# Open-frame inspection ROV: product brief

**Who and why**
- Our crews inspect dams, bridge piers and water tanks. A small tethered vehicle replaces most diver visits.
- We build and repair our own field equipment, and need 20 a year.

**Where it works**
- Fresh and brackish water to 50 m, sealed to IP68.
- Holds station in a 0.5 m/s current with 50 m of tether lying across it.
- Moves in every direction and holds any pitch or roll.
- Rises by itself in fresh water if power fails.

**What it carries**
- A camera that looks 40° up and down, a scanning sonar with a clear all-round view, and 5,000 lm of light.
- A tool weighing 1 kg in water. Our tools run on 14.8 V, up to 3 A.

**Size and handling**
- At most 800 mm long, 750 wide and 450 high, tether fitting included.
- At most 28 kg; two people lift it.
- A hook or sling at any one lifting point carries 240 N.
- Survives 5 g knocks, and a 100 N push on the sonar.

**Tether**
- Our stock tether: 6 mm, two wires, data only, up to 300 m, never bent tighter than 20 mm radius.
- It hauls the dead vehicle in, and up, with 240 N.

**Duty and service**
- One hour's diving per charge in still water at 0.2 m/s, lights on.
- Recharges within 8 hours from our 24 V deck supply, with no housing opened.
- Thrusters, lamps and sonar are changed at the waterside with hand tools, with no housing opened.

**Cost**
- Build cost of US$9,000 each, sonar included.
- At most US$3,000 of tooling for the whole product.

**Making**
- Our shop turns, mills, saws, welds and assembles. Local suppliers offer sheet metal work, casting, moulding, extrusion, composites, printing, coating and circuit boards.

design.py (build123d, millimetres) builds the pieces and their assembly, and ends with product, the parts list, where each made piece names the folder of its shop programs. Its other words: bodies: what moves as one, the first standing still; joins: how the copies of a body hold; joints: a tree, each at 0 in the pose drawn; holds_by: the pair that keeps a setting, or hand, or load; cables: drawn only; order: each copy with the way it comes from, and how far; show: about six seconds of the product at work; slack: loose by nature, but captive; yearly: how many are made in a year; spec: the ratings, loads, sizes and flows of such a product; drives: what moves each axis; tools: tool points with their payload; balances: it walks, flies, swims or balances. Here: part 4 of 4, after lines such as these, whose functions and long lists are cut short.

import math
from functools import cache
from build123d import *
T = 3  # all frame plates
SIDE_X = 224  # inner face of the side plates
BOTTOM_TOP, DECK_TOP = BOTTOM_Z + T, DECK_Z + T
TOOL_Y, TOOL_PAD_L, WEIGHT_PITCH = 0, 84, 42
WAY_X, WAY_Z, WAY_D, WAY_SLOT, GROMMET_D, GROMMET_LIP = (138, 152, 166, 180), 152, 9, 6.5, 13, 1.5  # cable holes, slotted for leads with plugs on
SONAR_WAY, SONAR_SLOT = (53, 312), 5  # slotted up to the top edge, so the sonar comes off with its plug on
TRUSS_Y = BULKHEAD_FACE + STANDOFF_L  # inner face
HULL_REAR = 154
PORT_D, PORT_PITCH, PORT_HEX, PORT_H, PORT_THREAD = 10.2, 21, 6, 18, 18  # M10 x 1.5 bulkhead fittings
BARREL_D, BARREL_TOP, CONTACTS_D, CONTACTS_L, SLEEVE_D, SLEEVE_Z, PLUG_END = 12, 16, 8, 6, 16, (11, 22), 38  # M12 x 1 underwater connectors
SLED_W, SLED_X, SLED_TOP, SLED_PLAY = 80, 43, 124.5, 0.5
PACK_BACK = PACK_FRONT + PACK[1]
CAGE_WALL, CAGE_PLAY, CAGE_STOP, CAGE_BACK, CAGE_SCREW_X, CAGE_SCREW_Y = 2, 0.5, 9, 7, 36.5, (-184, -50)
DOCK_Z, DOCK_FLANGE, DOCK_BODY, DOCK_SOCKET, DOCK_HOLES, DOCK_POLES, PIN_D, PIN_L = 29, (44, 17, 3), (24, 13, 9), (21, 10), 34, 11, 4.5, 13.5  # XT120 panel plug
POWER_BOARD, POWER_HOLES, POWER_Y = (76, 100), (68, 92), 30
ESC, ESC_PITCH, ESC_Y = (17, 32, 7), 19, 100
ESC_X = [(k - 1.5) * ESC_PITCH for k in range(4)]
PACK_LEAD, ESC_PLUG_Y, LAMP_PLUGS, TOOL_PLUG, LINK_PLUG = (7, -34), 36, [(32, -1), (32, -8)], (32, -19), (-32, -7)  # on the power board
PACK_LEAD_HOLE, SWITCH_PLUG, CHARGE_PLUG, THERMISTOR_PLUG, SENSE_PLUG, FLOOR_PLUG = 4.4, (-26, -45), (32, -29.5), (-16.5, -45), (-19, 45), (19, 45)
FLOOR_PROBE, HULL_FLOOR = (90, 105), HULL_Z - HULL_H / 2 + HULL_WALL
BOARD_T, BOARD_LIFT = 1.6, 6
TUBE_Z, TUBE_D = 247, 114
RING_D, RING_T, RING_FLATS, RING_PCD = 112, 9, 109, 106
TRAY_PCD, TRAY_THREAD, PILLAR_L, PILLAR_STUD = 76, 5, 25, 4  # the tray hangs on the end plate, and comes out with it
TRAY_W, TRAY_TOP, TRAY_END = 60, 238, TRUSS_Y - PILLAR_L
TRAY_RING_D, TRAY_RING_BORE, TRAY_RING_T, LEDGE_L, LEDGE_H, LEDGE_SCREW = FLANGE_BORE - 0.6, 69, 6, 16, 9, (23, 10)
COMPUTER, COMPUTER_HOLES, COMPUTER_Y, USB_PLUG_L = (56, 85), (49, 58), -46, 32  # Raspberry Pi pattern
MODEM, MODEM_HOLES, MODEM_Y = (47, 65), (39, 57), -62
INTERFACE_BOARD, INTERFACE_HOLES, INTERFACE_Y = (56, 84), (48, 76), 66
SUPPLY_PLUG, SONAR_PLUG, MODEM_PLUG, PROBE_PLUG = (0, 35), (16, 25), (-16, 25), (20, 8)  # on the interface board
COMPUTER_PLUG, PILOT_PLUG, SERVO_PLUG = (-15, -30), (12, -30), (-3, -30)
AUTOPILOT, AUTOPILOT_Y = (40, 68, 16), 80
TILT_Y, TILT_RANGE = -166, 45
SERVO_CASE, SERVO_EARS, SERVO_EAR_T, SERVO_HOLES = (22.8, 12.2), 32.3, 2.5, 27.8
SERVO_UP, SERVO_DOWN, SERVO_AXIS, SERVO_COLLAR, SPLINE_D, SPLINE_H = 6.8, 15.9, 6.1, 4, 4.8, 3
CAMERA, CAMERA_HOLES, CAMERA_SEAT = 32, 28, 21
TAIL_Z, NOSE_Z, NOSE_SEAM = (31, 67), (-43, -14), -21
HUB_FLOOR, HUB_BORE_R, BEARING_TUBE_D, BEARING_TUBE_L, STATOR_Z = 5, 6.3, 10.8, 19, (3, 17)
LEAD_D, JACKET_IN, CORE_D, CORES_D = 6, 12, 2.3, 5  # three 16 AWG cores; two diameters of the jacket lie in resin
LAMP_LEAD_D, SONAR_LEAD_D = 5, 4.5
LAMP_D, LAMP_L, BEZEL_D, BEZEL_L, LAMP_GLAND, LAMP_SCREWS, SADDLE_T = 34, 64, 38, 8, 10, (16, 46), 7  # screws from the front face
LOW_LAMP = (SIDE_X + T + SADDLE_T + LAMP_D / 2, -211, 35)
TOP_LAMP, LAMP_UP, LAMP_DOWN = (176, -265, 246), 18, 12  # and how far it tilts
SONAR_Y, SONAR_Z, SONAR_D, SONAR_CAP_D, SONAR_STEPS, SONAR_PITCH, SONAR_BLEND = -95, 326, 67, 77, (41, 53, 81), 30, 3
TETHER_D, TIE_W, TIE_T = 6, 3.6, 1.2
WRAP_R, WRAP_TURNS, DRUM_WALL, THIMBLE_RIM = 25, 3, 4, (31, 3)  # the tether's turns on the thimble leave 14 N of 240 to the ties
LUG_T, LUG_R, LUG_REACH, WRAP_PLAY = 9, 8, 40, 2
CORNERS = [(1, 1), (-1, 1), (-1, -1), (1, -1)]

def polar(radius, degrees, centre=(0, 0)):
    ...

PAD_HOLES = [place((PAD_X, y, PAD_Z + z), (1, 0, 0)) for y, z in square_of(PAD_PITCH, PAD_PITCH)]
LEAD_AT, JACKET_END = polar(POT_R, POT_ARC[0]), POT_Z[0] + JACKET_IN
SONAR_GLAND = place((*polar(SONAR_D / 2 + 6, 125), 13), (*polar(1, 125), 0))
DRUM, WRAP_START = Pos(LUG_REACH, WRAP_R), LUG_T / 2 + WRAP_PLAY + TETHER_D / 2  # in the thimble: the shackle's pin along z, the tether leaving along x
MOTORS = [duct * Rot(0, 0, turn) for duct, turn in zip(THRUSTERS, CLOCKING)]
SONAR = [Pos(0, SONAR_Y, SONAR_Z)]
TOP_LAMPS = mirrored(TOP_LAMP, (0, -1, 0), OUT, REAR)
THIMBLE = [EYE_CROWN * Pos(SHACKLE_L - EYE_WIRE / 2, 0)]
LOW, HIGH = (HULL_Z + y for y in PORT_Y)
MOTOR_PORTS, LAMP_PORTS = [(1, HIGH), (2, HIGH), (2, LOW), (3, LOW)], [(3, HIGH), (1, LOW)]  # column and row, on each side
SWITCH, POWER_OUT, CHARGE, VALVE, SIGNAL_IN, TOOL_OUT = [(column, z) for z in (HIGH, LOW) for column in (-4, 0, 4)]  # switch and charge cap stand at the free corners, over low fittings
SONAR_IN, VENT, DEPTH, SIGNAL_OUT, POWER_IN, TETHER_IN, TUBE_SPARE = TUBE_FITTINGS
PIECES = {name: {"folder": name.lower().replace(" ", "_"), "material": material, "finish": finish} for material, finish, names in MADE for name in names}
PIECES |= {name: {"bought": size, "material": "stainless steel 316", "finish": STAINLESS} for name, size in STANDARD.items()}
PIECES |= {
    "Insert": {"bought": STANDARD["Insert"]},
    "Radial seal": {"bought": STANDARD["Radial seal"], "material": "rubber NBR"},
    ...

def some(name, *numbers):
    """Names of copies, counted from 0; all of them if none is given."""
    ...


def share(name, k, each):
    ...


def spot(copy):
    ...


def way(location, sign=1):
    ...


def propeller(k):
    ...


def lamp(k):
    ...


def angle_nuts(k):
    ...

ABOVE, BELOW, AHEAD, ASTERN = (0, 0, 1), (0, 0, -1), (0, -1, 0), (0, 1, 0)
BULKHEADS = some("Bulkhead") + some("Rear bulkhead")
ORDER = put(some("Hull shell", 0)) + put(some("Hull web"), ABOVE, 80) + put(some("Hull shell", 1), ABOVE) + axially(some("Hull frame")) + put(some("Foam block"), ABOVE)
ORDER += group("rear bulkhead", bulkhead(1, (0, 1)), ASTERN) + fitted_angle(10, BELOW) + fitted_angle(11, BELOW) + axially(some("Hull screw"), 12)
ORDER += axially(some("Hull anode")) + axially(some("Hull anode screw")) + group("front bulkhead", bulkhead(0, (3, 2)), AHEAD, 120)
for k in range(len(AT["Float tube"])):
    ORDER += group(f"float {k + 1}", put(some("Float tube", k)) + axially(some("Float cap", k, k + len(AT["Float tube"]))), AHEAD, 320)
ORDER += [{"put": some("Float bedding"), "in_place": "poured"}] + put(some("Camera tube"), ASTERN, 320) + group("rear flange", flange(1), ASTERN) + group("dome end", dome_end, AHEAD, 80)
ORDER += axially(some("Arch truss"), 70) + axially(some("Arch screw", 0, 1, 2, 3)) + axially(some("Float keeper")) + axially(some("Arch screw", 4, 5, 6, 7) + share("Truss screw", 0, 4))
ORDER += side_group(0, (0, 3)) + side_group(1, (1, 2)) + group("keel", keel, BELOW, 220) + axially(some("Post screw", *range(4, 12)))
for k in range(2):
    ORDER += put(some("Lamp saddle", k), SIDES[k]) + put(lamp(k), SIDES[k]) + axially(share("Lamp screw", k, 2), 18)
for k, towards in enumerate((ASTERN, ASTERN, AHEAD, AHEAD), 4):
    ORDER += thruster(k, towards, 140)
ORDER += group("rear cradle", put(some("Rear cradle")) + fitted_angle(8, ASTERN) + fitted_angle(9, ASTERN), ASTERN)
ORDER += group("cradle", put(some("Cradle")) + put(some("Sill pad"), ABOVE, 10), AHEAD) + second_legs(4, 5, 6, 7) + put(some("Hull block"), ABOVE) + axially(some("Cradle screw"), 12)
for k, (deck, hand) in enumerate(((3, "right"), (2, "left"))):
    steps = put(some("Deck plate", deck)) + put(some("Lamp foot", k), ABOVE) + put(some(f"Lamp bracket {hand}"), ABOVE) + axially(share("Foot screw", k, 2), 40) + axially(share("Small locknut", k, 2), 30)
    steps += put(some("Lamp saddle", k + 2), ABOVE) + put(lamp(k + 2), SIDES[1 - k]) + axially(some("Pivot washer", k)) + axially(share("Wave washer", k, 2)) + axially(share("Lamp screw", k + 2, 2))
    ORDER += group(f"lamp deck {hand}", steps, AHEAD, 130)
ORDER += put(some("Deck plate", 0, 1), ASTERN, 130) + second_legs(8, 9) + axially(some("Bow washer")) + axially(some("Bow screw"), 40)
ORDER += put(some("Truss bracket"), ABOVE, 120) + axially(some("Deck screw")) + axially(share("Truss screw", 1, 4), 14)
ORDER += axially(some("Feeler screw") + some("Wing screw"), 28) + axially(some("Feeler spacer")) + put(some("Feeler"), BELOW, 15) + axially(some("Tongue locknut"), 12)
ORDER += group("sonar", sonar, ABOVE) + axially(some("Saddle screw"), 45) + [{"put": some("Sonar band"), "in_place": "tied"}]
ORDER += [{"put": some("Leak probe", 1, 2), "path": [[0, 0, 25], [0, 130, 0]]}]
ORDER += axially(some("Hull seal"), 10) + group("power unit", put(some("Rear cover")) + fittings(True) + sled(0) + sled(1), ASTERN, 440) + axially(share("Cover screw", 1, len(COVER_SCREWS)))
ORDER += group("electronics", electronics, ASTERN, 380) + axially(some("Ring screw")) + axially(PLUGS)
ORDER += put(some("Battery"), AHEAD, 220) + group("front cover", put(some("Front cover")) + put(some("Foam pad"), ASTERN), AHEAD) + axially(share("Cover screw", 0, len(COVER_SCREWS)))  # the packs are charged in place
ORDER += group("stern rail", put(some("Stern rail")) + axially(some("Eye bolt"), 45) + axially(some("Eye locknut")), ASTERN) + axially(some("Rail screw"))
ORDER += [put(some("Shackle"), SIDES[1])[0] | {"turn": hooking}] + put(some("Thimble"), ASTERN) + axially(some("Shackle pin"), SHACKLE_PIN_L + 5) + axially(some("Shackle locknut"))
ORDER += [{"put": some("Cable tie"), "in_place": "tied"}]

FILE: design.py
# ======== Cables
# A lead of several cores is drawn as one strand, without its ties to the frame, and without the plugs that lie inside the housings


def run(d, finish, *corners, radius=None, last="frame"):
    """A cable along straight legs between the corners, bent at each to 3.4 diameters, or to the radius that follows its x, y and z."""
    points, radii = zip(*[(Vector(x, y, z), own[0] if own else radius or 3.4 * d) for x, y, z, *own in corners])
    legs = [(b - a).normalized() for a, b in zip(points, points[1:])]
    through = [(points[0], legs[0])]
    for corner, bend, before, after in zip(points[1:], radii[1:], legs, legs[1:]):
        reach = bend * math.tan(math.radians(before.get_angle(after)) / 2)
        through += [(corner - before * reach, before), (corner + after * reach, after)] if reach > 0.5 else [(corner, before)]
    through.append((points[-1], legs[-1]))
    through = [t for t, following in zip(through, through[1:]) if (t[0] - following[0]).length > 0.5] + through[-1:]
    bodies = ["frame"] * (len(through) - 1) + [last]
    return {"d": d, "finish": finish, "through": [[body, [round(v, 2) for v in p], [round(v, 3) for v in w]] for body, (p, w) in zip(bodies, through)]}


def lead(k, *heights):
    """Points on the line by which a motor's lead runs in through its nose."""
    return [(MOTORS[k] * Pos(*LEAD_AT, z)).position for z in heights]


JACKET, RED, SIGNAL, PHASES, BLUE = "black rubber", "red plastic", "white plastic", "#2a6fb5 plastic", "#5b9bd5 plastic"
INSIDE, OUTSIDE, BOARD_TOP, ESC_TOP = HULL_REAR - PORT_THREAD, HULL_REAR + SLEEVE_Z[1], SLED_TOP + BOARD_LIFT + BOARD_T, SLED_TOP + ESC[2]
DOCK_END, DOCK_HEIGHT = PACK_BACK + CAGE_STOP + PIN_L, SLED_TOP + DOCK_Z
LANES = [(column, z) for z in (LOW, HIGH) for column in (3, 2, 1)]
TURN_Y = {port: 221 + 6.5 * k for k, port in enumerate(LANES)} | {POWER_OUT: 222, SIGNAL_IN: 231}  # where each lead turns, behind the rear cradle
DROP_X, DROP_Z = 15, 131  # the leads drop, to pass under the hand at the switch and the cap
TILTING = ["lamp right", "lamp left"]
power_plug = lambda side, at, height: [(side * SLED_X + at[0], POWER_Y + at[1], z) for z in (height, BOARD_TOP)]
inward = lambda port, y, side=1: [(side * port[0] * PORT_PITCH, along, port[1]) for along in (INSIDE, y)]
outward = lambda port, side=1: [(side * port[0] * PORT_PITCH, along, port[1]) for along in (OUTSIDE, TURN_Y[port])]
CABLES = [run(CORES_D, PHASES, *lead(k, JACKET_END, STATOR_Z[0] - 1.5)) for k in range(len(MOTORS))]
for k, s in enumerate((1, -1)):
    aft, fore = k, 3 - k
    flip = lambda *points: [(s * x, *rest) for x, *rest in points]
    turn = lambda port, x: outward(port, s) + flip(*[(port[0] * PORT_PITCH + DROP_X, TURN_Y[port], DROP_Z)] * (port[1] == HIGH), (x, TURN_Y[port], DROP_Z))
    forward = lambda port, x: turn(port, x) + flip((x, 190, DROP_Z), (x, 150, WAY_Z))
    into = lambda motor: lead(motor, NOSE_Z[0] - 19, JACKET_END)
    gland = lambda lamp_at: (lamp_at[0], lamp_at[1] + LAMP_L, lamp_at[2])
    CABLES += [
        run(LEAD_D, JACKET, *turn(MOTOR_PORTS[0], 194), *flip((194, 146, 138), (249, 146, 140)), *into(aft)),
        run(LEAD_D, JACKET, *forward(MOTOR_PORTS[1], WAY_X[3]), *flip((WAY_X[3], -150, WAY_Z), (249, -146, 142)), *into(fore)),
        run(LEAD_D, JACKET, *forward(MOTOR_PORTS[2], WAY_X[0]), *flip((WAY_X[0], 60, WAY_Z), (WAY_X[0], -70, 124)), *into(4 + fore)),
        run(LEAD_D, JACKET, *turn(MOTOR_PORTS[3], 130), *flip((130, 140, 126), (202, 138, 120)), *into(4 + aft)),
        run(LAMP_LEAD_D, (JACKET, BLUE)[k], *forward(LAMP_PORTS[0], WAY_X[2]), *flip((WAY_X[2], -166, WAY_Z), (140, -172, 205), (140, -168, TOP_LAMP[2]), (TOP_LAMP[0], -174, TOP_LAMP[2]), gland(TOP_LAMP)), last=TILTING[k]),
        run(LAMP_LEAD_D, BLUE, *forward(LAMP_PORTS[1], WAY_X[1]), *flip((WAY_X[1], 70, WAY_Z, 60), (200, -15, 62, 40), (238, -48, 54, 60), (LOW_LAMP[0], -108, LOW_LAMP[2], 90), gland(LOW_LAMP))),
        run(1.2, SIGNAL, *[(s * SLED_X, y, DOCK_HEIGHT + 5) for y in (DOCK_END - PIN_L + DOCK_BODY[2], POWER_Y + THERMISTOR_PLUG[1])], *power_plug(s, THERMISTOR_PLUG, DOCK_HEIGHT + 5)),
        *[run(6, core, (s * SLED_X + pole * DOCK_POLES / 2, DOCK_END, DOCK_HEIGHT), *power_plug(s, (pole * PACK_LEAD[0], PACK_LEAD[1]), DOCK_HEIGHT)) for core, pole in ((RED, 1), (JACKET, -1))],  # 8 AWG, soldered into the board
        run(1.5, SIGNAL, *inward(SIGNAL_IN, INSIDE - 6), (s * SLED_X + SENSE_PLUG[0], 121, 158), *power_plug(s, SENSE_PLUG, 158)),
        run(1.2, SIGNAL, *flip((*FLOOR_PROBE, HULL_FLOOR + 3), (*FLOOR_PROBE, 126), (FLOOR_PROBE[0], 10, 126), (FLOOR_PROBE[0], 10, 150), (FLOOR_PROBE[0], POWER_Y + FLOOR_PLUG[1], 150)),
            *power_plug(s, FLOOR_PLUG, 150)),  # its loop lets the sled out far enough to unplug it
    ]
    for d, core, port, plug_at, lane, height in ((1.2, SIGNAL, SWITCH, SWITCH_PLUG, -ESC_PITCH, 166), (2, RED, CHARGE, CHARGE_PLUG, ESC_PITCH, 166), (2, RED, POWER_OUT, LINK_PLUG, -35, 170)):
        way_in = [(s * SLED_X + lane, y, height) for y in (121, POWER_Y + plug_at[1] + 25)]
        CABLES += [run(d, core, *inward(port, INSIDE - 8), *way_in, *power_plug(s, plug_at, height))]
    for x, port in zip(ESC_X, MOTOR_PORTS):
        plug_at, x = (s * x, ESC_PLUG_Y), x + SLED_X
        CABLES += [
            run(CORE_D, PHASES, *inward(port, INSIDE - 8, s), *flip((x, ESC_Y + 11, max(port[1], 144)), (x, ESC_Y + 11, ESC_TOP))),
            run(3, RED, *flip((x, ESC_Y - 10, ESC_TOP), (x, ESC_Y - 10, 171)), *power_plug(s, plug_at, 171)),
            run(1.2, SIGNAL, *inward(SIGNAL_IN, INSIDE - 5), *flip((x, 124, HIGH + 8), (x, ESC_Y, HIGH + 8), (x, ESC_Y, ESC_TOP))),
        ]
    for port, plug_at, height in zip(LAMP_PORTS, LAMP_PLUGS, (162, 166)):
        way_in = [(s * SLED_X + 35, y, height) for y in (119, POWER_Y + plug_at[1] + 25)]
        CABLES += [
            run(2, RED, *inward(port, INSIDE - 8, s), *way_in, *power_plug(s, plug_at, height)),
            run(1.2, SIGNAL, *inward(SIGNAL_IN, INSIDE - 5), *inward(port, INSIDE - 5, s)[::-1]),
        ]

END_IN, END_OUT = TRUSS_Y + RING_T - PORT_THREAD, TRUSS_Y + RING_T + SLEEVE_Z[1]
from_port = lambda port, start, y: [(port.position.X, along, port.position.Z) for along in (start, y)]
PI_TOP, PILOT_TOP, UNDER_FACE = TRAY_TOP + BOARD_LIFT + BOARD_T, TRAY_TOP + AUTOPILOT[2], TRAY_TOP - T - BOARD_LIFT - BOARD_T
interface_plug = lambda at, height: [(-at[0], INTERFACE_Y + at[1], z) for z in (height, UNDER_FACE)]
pilot_plug = lambda x, y, height: [(x, AUTOPILOT_Y + y, z) for z in (height, PILOT_TOP - 4)]
round_tray = lambda side, y: [(side * (TRAY_W / 2 + 2.5), y, z) for z in (262, 224)]
PI_PORTS, SERVO_BACK = COMPUTER_Y + COMPUTER[1] / 2, TILT_Y + SERVO_CASE[0] - SERVO_AXIS
usb_plug = lambda x, z: [(x, y, PI_TOP + z) for y in (PI_PORTS + USB_PLUG_L + 9, PI_PORTS)]
on_thimble = lambda x, y, turns: (THIMBLE[0] * Pos(x, y, WRAP_START + turns * TETHER_D)).position
WRAP = [on_thimble(*polar(WRAP_R * math.sqrt(2), -135 - 90 * k, (LUG_REACH, WRAP_R)), (k + 0.5) / 4) for k in reversed(range(4 * WRAP_TURNS))]
BIGHT = [(-78, 232, 250), (-84, 290, 224), on_thimble(0, 0, WRAP_TURNS + 0.2)]  # slack, for the thimble's swing
AWAY = [(*on_thimble(LUG_REACH + 65, 0, -0.3), 40), (-120, 400, 122, 60), (-221, 301, 70, 250), (-285, 255, 35, 250), (-363, 214, 10, 200), (-424, 146, 3.3, 150), (-449, 79, 3.3, 150), (-455, 20, 3.3)]
TETHER = run(TETHER_D, "#f0b428 plastic", *from_port(TETHER_IN, END_OUT, 228), *BIGHT, *WRAP, *AWAY, radius=WRAP_R - 0.1)
for point in TETHER["through"]:
    if math.dist(point[1], on_thimble(LUG_REACH, WRAP_R, WRAP_TURNS / 2)) < THIMBLE_RIM[0]:
        point[0] = "thimble"
# Supply rails:
#   14.8 V, 2 x 100 A at the peak: each pack -> its own 120 A fuse -> 120 A dock plug -> transistor cut-off on its power board, worked by the main switch -> shunts
#       -> four 30 A fuses and XT60 outlets -> speed controllers (30 A; a motor draws 24 A at most) -> thruster sockets -> motors
#       -> 3 A fuse -> two lamps (1 A each)
#       -> 4 A fuse -> a tool outlet: the right board's feeds the tool socket, and the left one's is spare
#       -> 3 A fuse -> diode -> the power link (1.7 A), so that either pack keeps the camera tube alive
#   24 V, 2 x 1.6 A, on deck: charge socket -> 3 A fuse and diode on each power board -> its LT3652HV charge controller -> pack: 2 A, then 16.56 V (4.14 V a cell),
#       and off at a tenth of the current, or while the pack's thermistor is outside 0 to 40 C; the diodes keep the socket's pins dead
#   14.8 V in the camera tube: power link -> 2.5 A fuse on the interface board -> sonar (0.35 A) and tether modem (0.2 A)
#   5 V, 3 A: the interface board's converter -> computer, with the camera on its USB; autopilot; tilt servo (0.8 A stalled)
# Signals: tether -> modem -> computer -> autopilot -> signal link -> eight speed controllers and the lamps' dimmers. The link brings back each pack's voltage and
# current, by which the autopilot holds a side to 90 A, and the hull's leak detectors. The autopilot also takes the depth sensor and the tube's leak detector,
# and drives the servo; the sonar is on the computer's USB. The main switch cuts every drive.
# Plugs on the boards, one kind to a job: 14.8 V outlets on JST XH 2-way, the tool's on VH 2-way, 5 V outlets on XH 3-way, the autopilot's leads on XH 4-way, inlets (the charger in the hull,
# the power link in the camera tube) on XA 2-way, leak probes on PH 2-way, the main switch on PH 3-way, thermistors on ZH 2-way. Each of the supplies has plus on pin 1.
CABLES += [
    *[run(LEAD_D, JACKET, *outward(port), *from_port(end, END_OUT, TURN_Y[port])[::-1]) for port, end in ((POWER_OUT, POWER_IN), (SIGNAL_IN, SIGNAL_OUT))],
    run(2, RED, *inward(TOOL_OUT, 60), (TOOL_OUT[0] * PORT_PITCH, 27, 155), *power_plug(1, TOOL_PLUG, 155)),
    run(SONAR_LEAD_D, JACKET, *from_port(SONAR_IN, END_OUT, 218), (-SONAR_WAY[0], 218, 272), *[(-SONAR_WAY[0], y, SONAR_WAY[1], 30) for y in (160, 100)], (-50, 25, 297, 60),
        *[(*(SONAR[0] * SONAR_GLAND * Pos(0, 0, out)).position, 50) for out in (42, -6)]),
    TETHER,
    run(2, RED, *from_port(POWER_IN, END_IN, 122), (0, 112, 211), *interface_plug(SUPPLY_PLUG, 211)),
    run(2, SIGNAL, *from_port(SIGNAL_OUT, END_IN, 139), (20, 127, 250), (12, 118, 268), *pilot_plug(9, 21, 268)),
    run(1.5, SIGNAL, *from_port(DEPTH, END_IN, 124), (9, 110, 273), *pilot_plug(9, 7, 273)),
    run(2, SIGNAL, *from_port(TETHER_IN, END_IN, 139), (-22.5, 128, 246), (-27, 108, 246), (-33, 92, 246), (-33, -10, 232), (-22, -50, 216), (-6, MODEM_Y - 10, 210), (-6, MODEM_Y - 27, 210), (-6, MODEM_Y - 27, UNDER_FACE - 10)),
    run(2, SIGNAL, *from_port(SONAR_IN, END_IN, 124), (-14, 108, 277), (1, PI_PORTS + USB_PLUG_L + 9, 277), *usb_plug(1, 10)),
    run(1.5, RED, *from_port(SONAR_IN, END_IN, 118), *round_tray(-1, 104), *interface_plug(SONAR_PLUG, 212)),
    run(1.5, RED, (6, MODEM_Y - 27, UNDER_FACE - 10), (6, MODEM_Y - 27, 209), (6, INTERFACE_Y, 209), *interface_plug(MODEM_PLUG, 211)),
    run(1.2, SIGNAL, (0, TRAY_END - TRAY_RING_T - 3, TUBE_Z - TRAY_PCD / 2), (-4, 104, 208), *interface_plug(PROBE_PLUG, 213)),
    run(2, RED, (24, COMPUTER_Y - 31, PI_TOP + 3.2), (24, COMPUTER_Y - 31, 268), (24, 20, 268), *round_tray(1, 36), *interface_plug(COMPUTER_PLUG, 210)),
    run(2, RED, *pilot_plug(9, -21, 266)[::-1], *round_tray(-1, 42), *interface_plug(PILOT_PLUG, 210)),
    *[run(1.2, core, (x - 9, SERVO_BACK, TUBE_Z), (x - 9, -120, TUBE_Z), (x - 9, -104, 272), (x - 9, 24, 272), *round_tray(1, 46 + x), (18, 46 + x, 212), *interface_plug((SERVO_PLUG[0] + pin, SERVO_PLUG[1]), 212))
      for core, x, pin in ((RED, 1.25, -2.5), (JACKET, -1.25, 0))],
    run(2, BLUE, *[(0, MODEM_Y + MODEM[1] / 2 + y, UNDER_FACE - 7) for y in (0, USB_PLUG_L + 9)], (-32.5, 16, 226), (-32.5, PI_PORTS + USB_PLUG_L + 9, PI_TOP + 7), *usb_plug(-18, 7)),
    run(2, JACKET, *pilot_plug(-9, -21, 270)[::-1], (-24.5, COMPUTER_Y, 270), (-24.5, COMPUTER_Y, PI_TOP + 8.5)),
    run(1.2, SIGNAL, *pilot_plug(-9, -7, 275)[::-1], (-13, -104, 275), (-13, -120, TUBE_Z), (-13, SERVO_BACK, TUBE_Z)),
    run(1.5, JACKET, *usb_plug(19, 10)[::-1], (19, PI_PORTS + USB_PLUG_L + 9, 274), (19, -110, 272), (24, -140, 256), (28, TILT_Y, TUBE_Z + 2), (27, TILT_Y - CAMERA_SEAT - 1, TUBE_Z), (CAMERA / 2, TILT_Y - CAMERA_SEAT - 1, TUBE_Z), last="camera"),
]

# ======== Motion

SPINNERS = [f"{kind} {'fore' if sy < 0 else 'aft'} {'right' if sx > 0 else 'left'}" for kind in ("vertical", "horizontal") for sx, sy in CORNERS]
ROTORS = {name: some("Thruster rotor", k) + propeller(k) + some("Shaft collar", k) + some("Collar screw", k) + share("Propeller screw", k, 2) for k, name in enumerate(SPINNERS)}
HANDS = [-1, 1] * 4  # a right-hand screw drives the water out past the tail cone when it turns backward about that way
LAMP_BODIES = {name: lamp(k) + some("Lamp saddle", k) + share("Lamp screw", k, 2) + some("Pivot washer", k - 2) + share("Wave washer", k - 2, 2) for k, name in enumerate(TILTING, 2)}


def spun(vertical, horizontal):
    """Degrees of each propeller, signed by its hand."""
    return {name: hand * turns * 360 for name, hand, turns in zip(SPINNERS, HANDS, [vertical] * 4 + horizontal)}


product = {
    "name": "Open-frame inspection ROV",
    "yearly": 20,
    "pieces": PIECES,
    "bodies": {"frame": some("Bottom frame"), **ROTORS, "camera": some("Servo output") + some("Camera cradle") + some("Spline screw") + some("Camera") + some("Camera screw"), "sonar head": some("Sonar head"), **LAMP_BODIES,
               "thimble": some("Thimble") + some("Cable tie")},
    # Wet screws and pillars go in with a conductive zinc jointing paste, which isn't listed. Threads and screw seats are masked from the anodising,
    # so hull, covers and frame are one conductor with the three anodes. The camera tube's ends, which the acrylic insulates, stay anodised all over
    "joins": [
        *[[tube, cap, "glue"] for tube, cap in zip(2 * some("Float tube"), some("Float cap"))],  # polyurethane, which gives with the ABS
        *[[BULKHEADS[k // 6], bead, "glue"] for k, bead in enumerate(some("Float bedding"))],
        *[[tube, bead, "glue"] for tube, bead in zip(some("Float tube") + some("Float tube", 1, 0, 3, 2, 5, 4), some("Float bedding"))],
        *[[shell, frame, "weld"] for shell in some("Hull shell") for frame in some("Hull frame")],  # TIG, all round and right through
        *[["Hull shell-1", other, "weld"] for other in ("Hull shell-2", "Hull web-1")],  # the seams lie where the walls hardly bend; the web is tacked at its ends only, so the wall over it keeps its temper
        *[["Hull shell-2", block, "glue"] for block in some("Foam block")],
        *[[angle, nut, "press"] for k, angle in enumerate(some("Angle")) for nut in angle_nuts(k)],
        *[[base, potting, "glue"] for base, potting in zip(some("Motor base"), some("Lead potting"))],
        *[[f"Motor base-{k // 2 + 1}", bush, "press"] for k, bush in enumerate(some("Shaft bush"))],  # sold oversize for a 7 H7 seat, and drawn at 7; rotor and collar trap their flanges
        *[[base, stator, "glue"] for base, stator in zip(some("Motor base"), some("Thruster stator"))],  # epoxy, on the bearing tube
        *[[f"Sled-{k // 4 + 1}", controller, "glue"] for k, controller in enumerate(some("Speed controller"))],  # thermal adhesive
        *[["Front cover-1", pad, "glue"] for pad in some("Foam pad")],
        *[[held, "Sonar band-1", "tie"] for held in ("Camera tube-1", "Sonar saddle-1")],
        *[[host, insert, "press"] for host, insert in zip([duct for duct in some("Duct") for _ in PAD_HOLES] + 2 * some("Sonar saddle"), some("Insert"))],  # knurled, and set hot, not pressed cold
        *[["Thimble-1", tie, "tie"] for tie in some("Cable tie")],
        *[[base, tie, "tie"] for base, tie in zip(some("Motor base"), some("Lead tie"))],
        ["Eye bolt-1", "Shackle-1", "linked"],
        *[[plate, edging, "glue"] for plate, edging in zip(BULKHEADS + some("Cradle"), some("Tube liner") + some("Sill pad"))],  # contact adhesive
        *[[host, probe, "glue"] for host, probe in zip(("Tray ring-1", "Hull shell-1", "Hull shell-1"), some("Leak probe"))],
        ["Tray-1", "Autopilot-1", "glue"],  # damping foam tape
    ],
    "joints": [
        *[{"name": name, "type": "hinge", "on": "frame", "moves": name, "at": list(motor.position), "axis": list(way(motor))} for name, motor in zip(SPINNERS, MOTORS)],
        {"name": "camera tilt", "type": "hinge", "on": "frame", "moves": "camera", "at": [0, TILT_Y, TUBE_Z], "axis": [1, 0, 0], "range": [-TILT_RANGE, TILT_RANGE]},
        {"name": "sonar scan", "type": "hinge", "on": "frame", "moves": "sonar head", "at": [0, SONAR_Y, SONAR_Z], "axis": [0, 0, 1]},
        *[{"name": f"{name} tilt", "type": "hinge", "on": "frame", "moves": name, "at": list((frame * Pos(0, 0, -LAMP_SCREWS[1])).position), "axis": [1, 0, 0], "range": [-LAMP_UP, LAMP_DOWN],
           "holds_by": [screw, bracket]} for name, frame, screw, bracket in zip(TILTING, TOP_LAMPS, some("Lamp screw", 4, 6), ("Lamp bracket right-1", "Lamp bracket left-1"))],  # set by hand
        {"name": "thimble swing", "type": "hinge", "on": "frame", "moves": "thimble", "at": list(THIMBLE[0].position), "axis": [1, 0, 0], "slack": True},  # it follows the tether
    ],
    "drives": [
        *[{"joint": name, "by": some("Thruster stator", k) + some("Thruster rotor", k), "rated": 0.45, "peak": 0.6, "speed": 21000} for k, name in enumerate(SPINNERS)],
        {"joint": "camera tilt", "by": ["Servo case-1", "Servo output-1"], "rated": 0.06, "peak": 0.18, "speed": 300},
        {"joint": "sonar scan", "by": ["Sonar motor-1", "Sonar head-1"], "rated": 0.04, "peak": 0.07, "speed": 40},
    ],
    "tools": [{"on": "Bottom frame-1", "at": [0, TOOL_Y, BOTTOM_TOP], "payload_kg": 1}],  # on the eight M5 holes of the four weights that it replaces
    "balances": True,
    "cables": CABLES,
    "order": ORDER,
    "show": [
        {"light": True, "move": {**spun(2, [0, 0, 0, 0]), "camera tilt": TILT_RANGE, "sonar scan": 90}, "seconds": 1.5},
        {"move": {**spun(3, [2, 2, -2, -2]), "camera tilt": 0, "sonar scan": 180}, "seconds": 1.5},
        {"move": {**spun(4, [4, 0, 0, -4]), "camera tilt": -TILT_RANGE, "sonar scan": 270}, "seconds": 1.5},
        {"move": {**spun(1, [3, -1, 1, -3]), "camera tilt": 0, "sonar scan": 360}, "seconds": 1.5},
    ],
    "spec": {
        "grams": 22000,
        "volts": 14.8,
        "ip": 68,  # to 50 m of water
        "loads": [  # one of each kind: the others are their mirror images
            {"on": "Thimble-1", "newtons": 240, "way": list(THIMBLE[0].x_axis.direction), "at": list(on_thimble(LUG_REACH, 0, 0))},  # hauled in by the tether
            {"on": "Eye bolt-1", "newtons": 240, "way": list(ABOVE)},  # and up
            {"on": "Front cover-1", "newtons": 400, "way": list(ASTERN)},  # a bump: 5 g on the hull
            {"on": "Side plate-1", "newtons": 240, "way": list(ABOVE), "at": [SIDE_X + T / 2, 25, 292]},  # lifted by a hook or sling under one ridge
            *[{"on": base, "newtons": 51, "way": list(way(spot(base), -1))} for base in some("Motor base", 0, 4)],  # full thrust
            {"in": "Hull shell-1", "bar": 5},
            {"on": "Sonar cap-1", "newtons": 100, "way": list(AHEAD)},  # a hand
        ],
    },
}
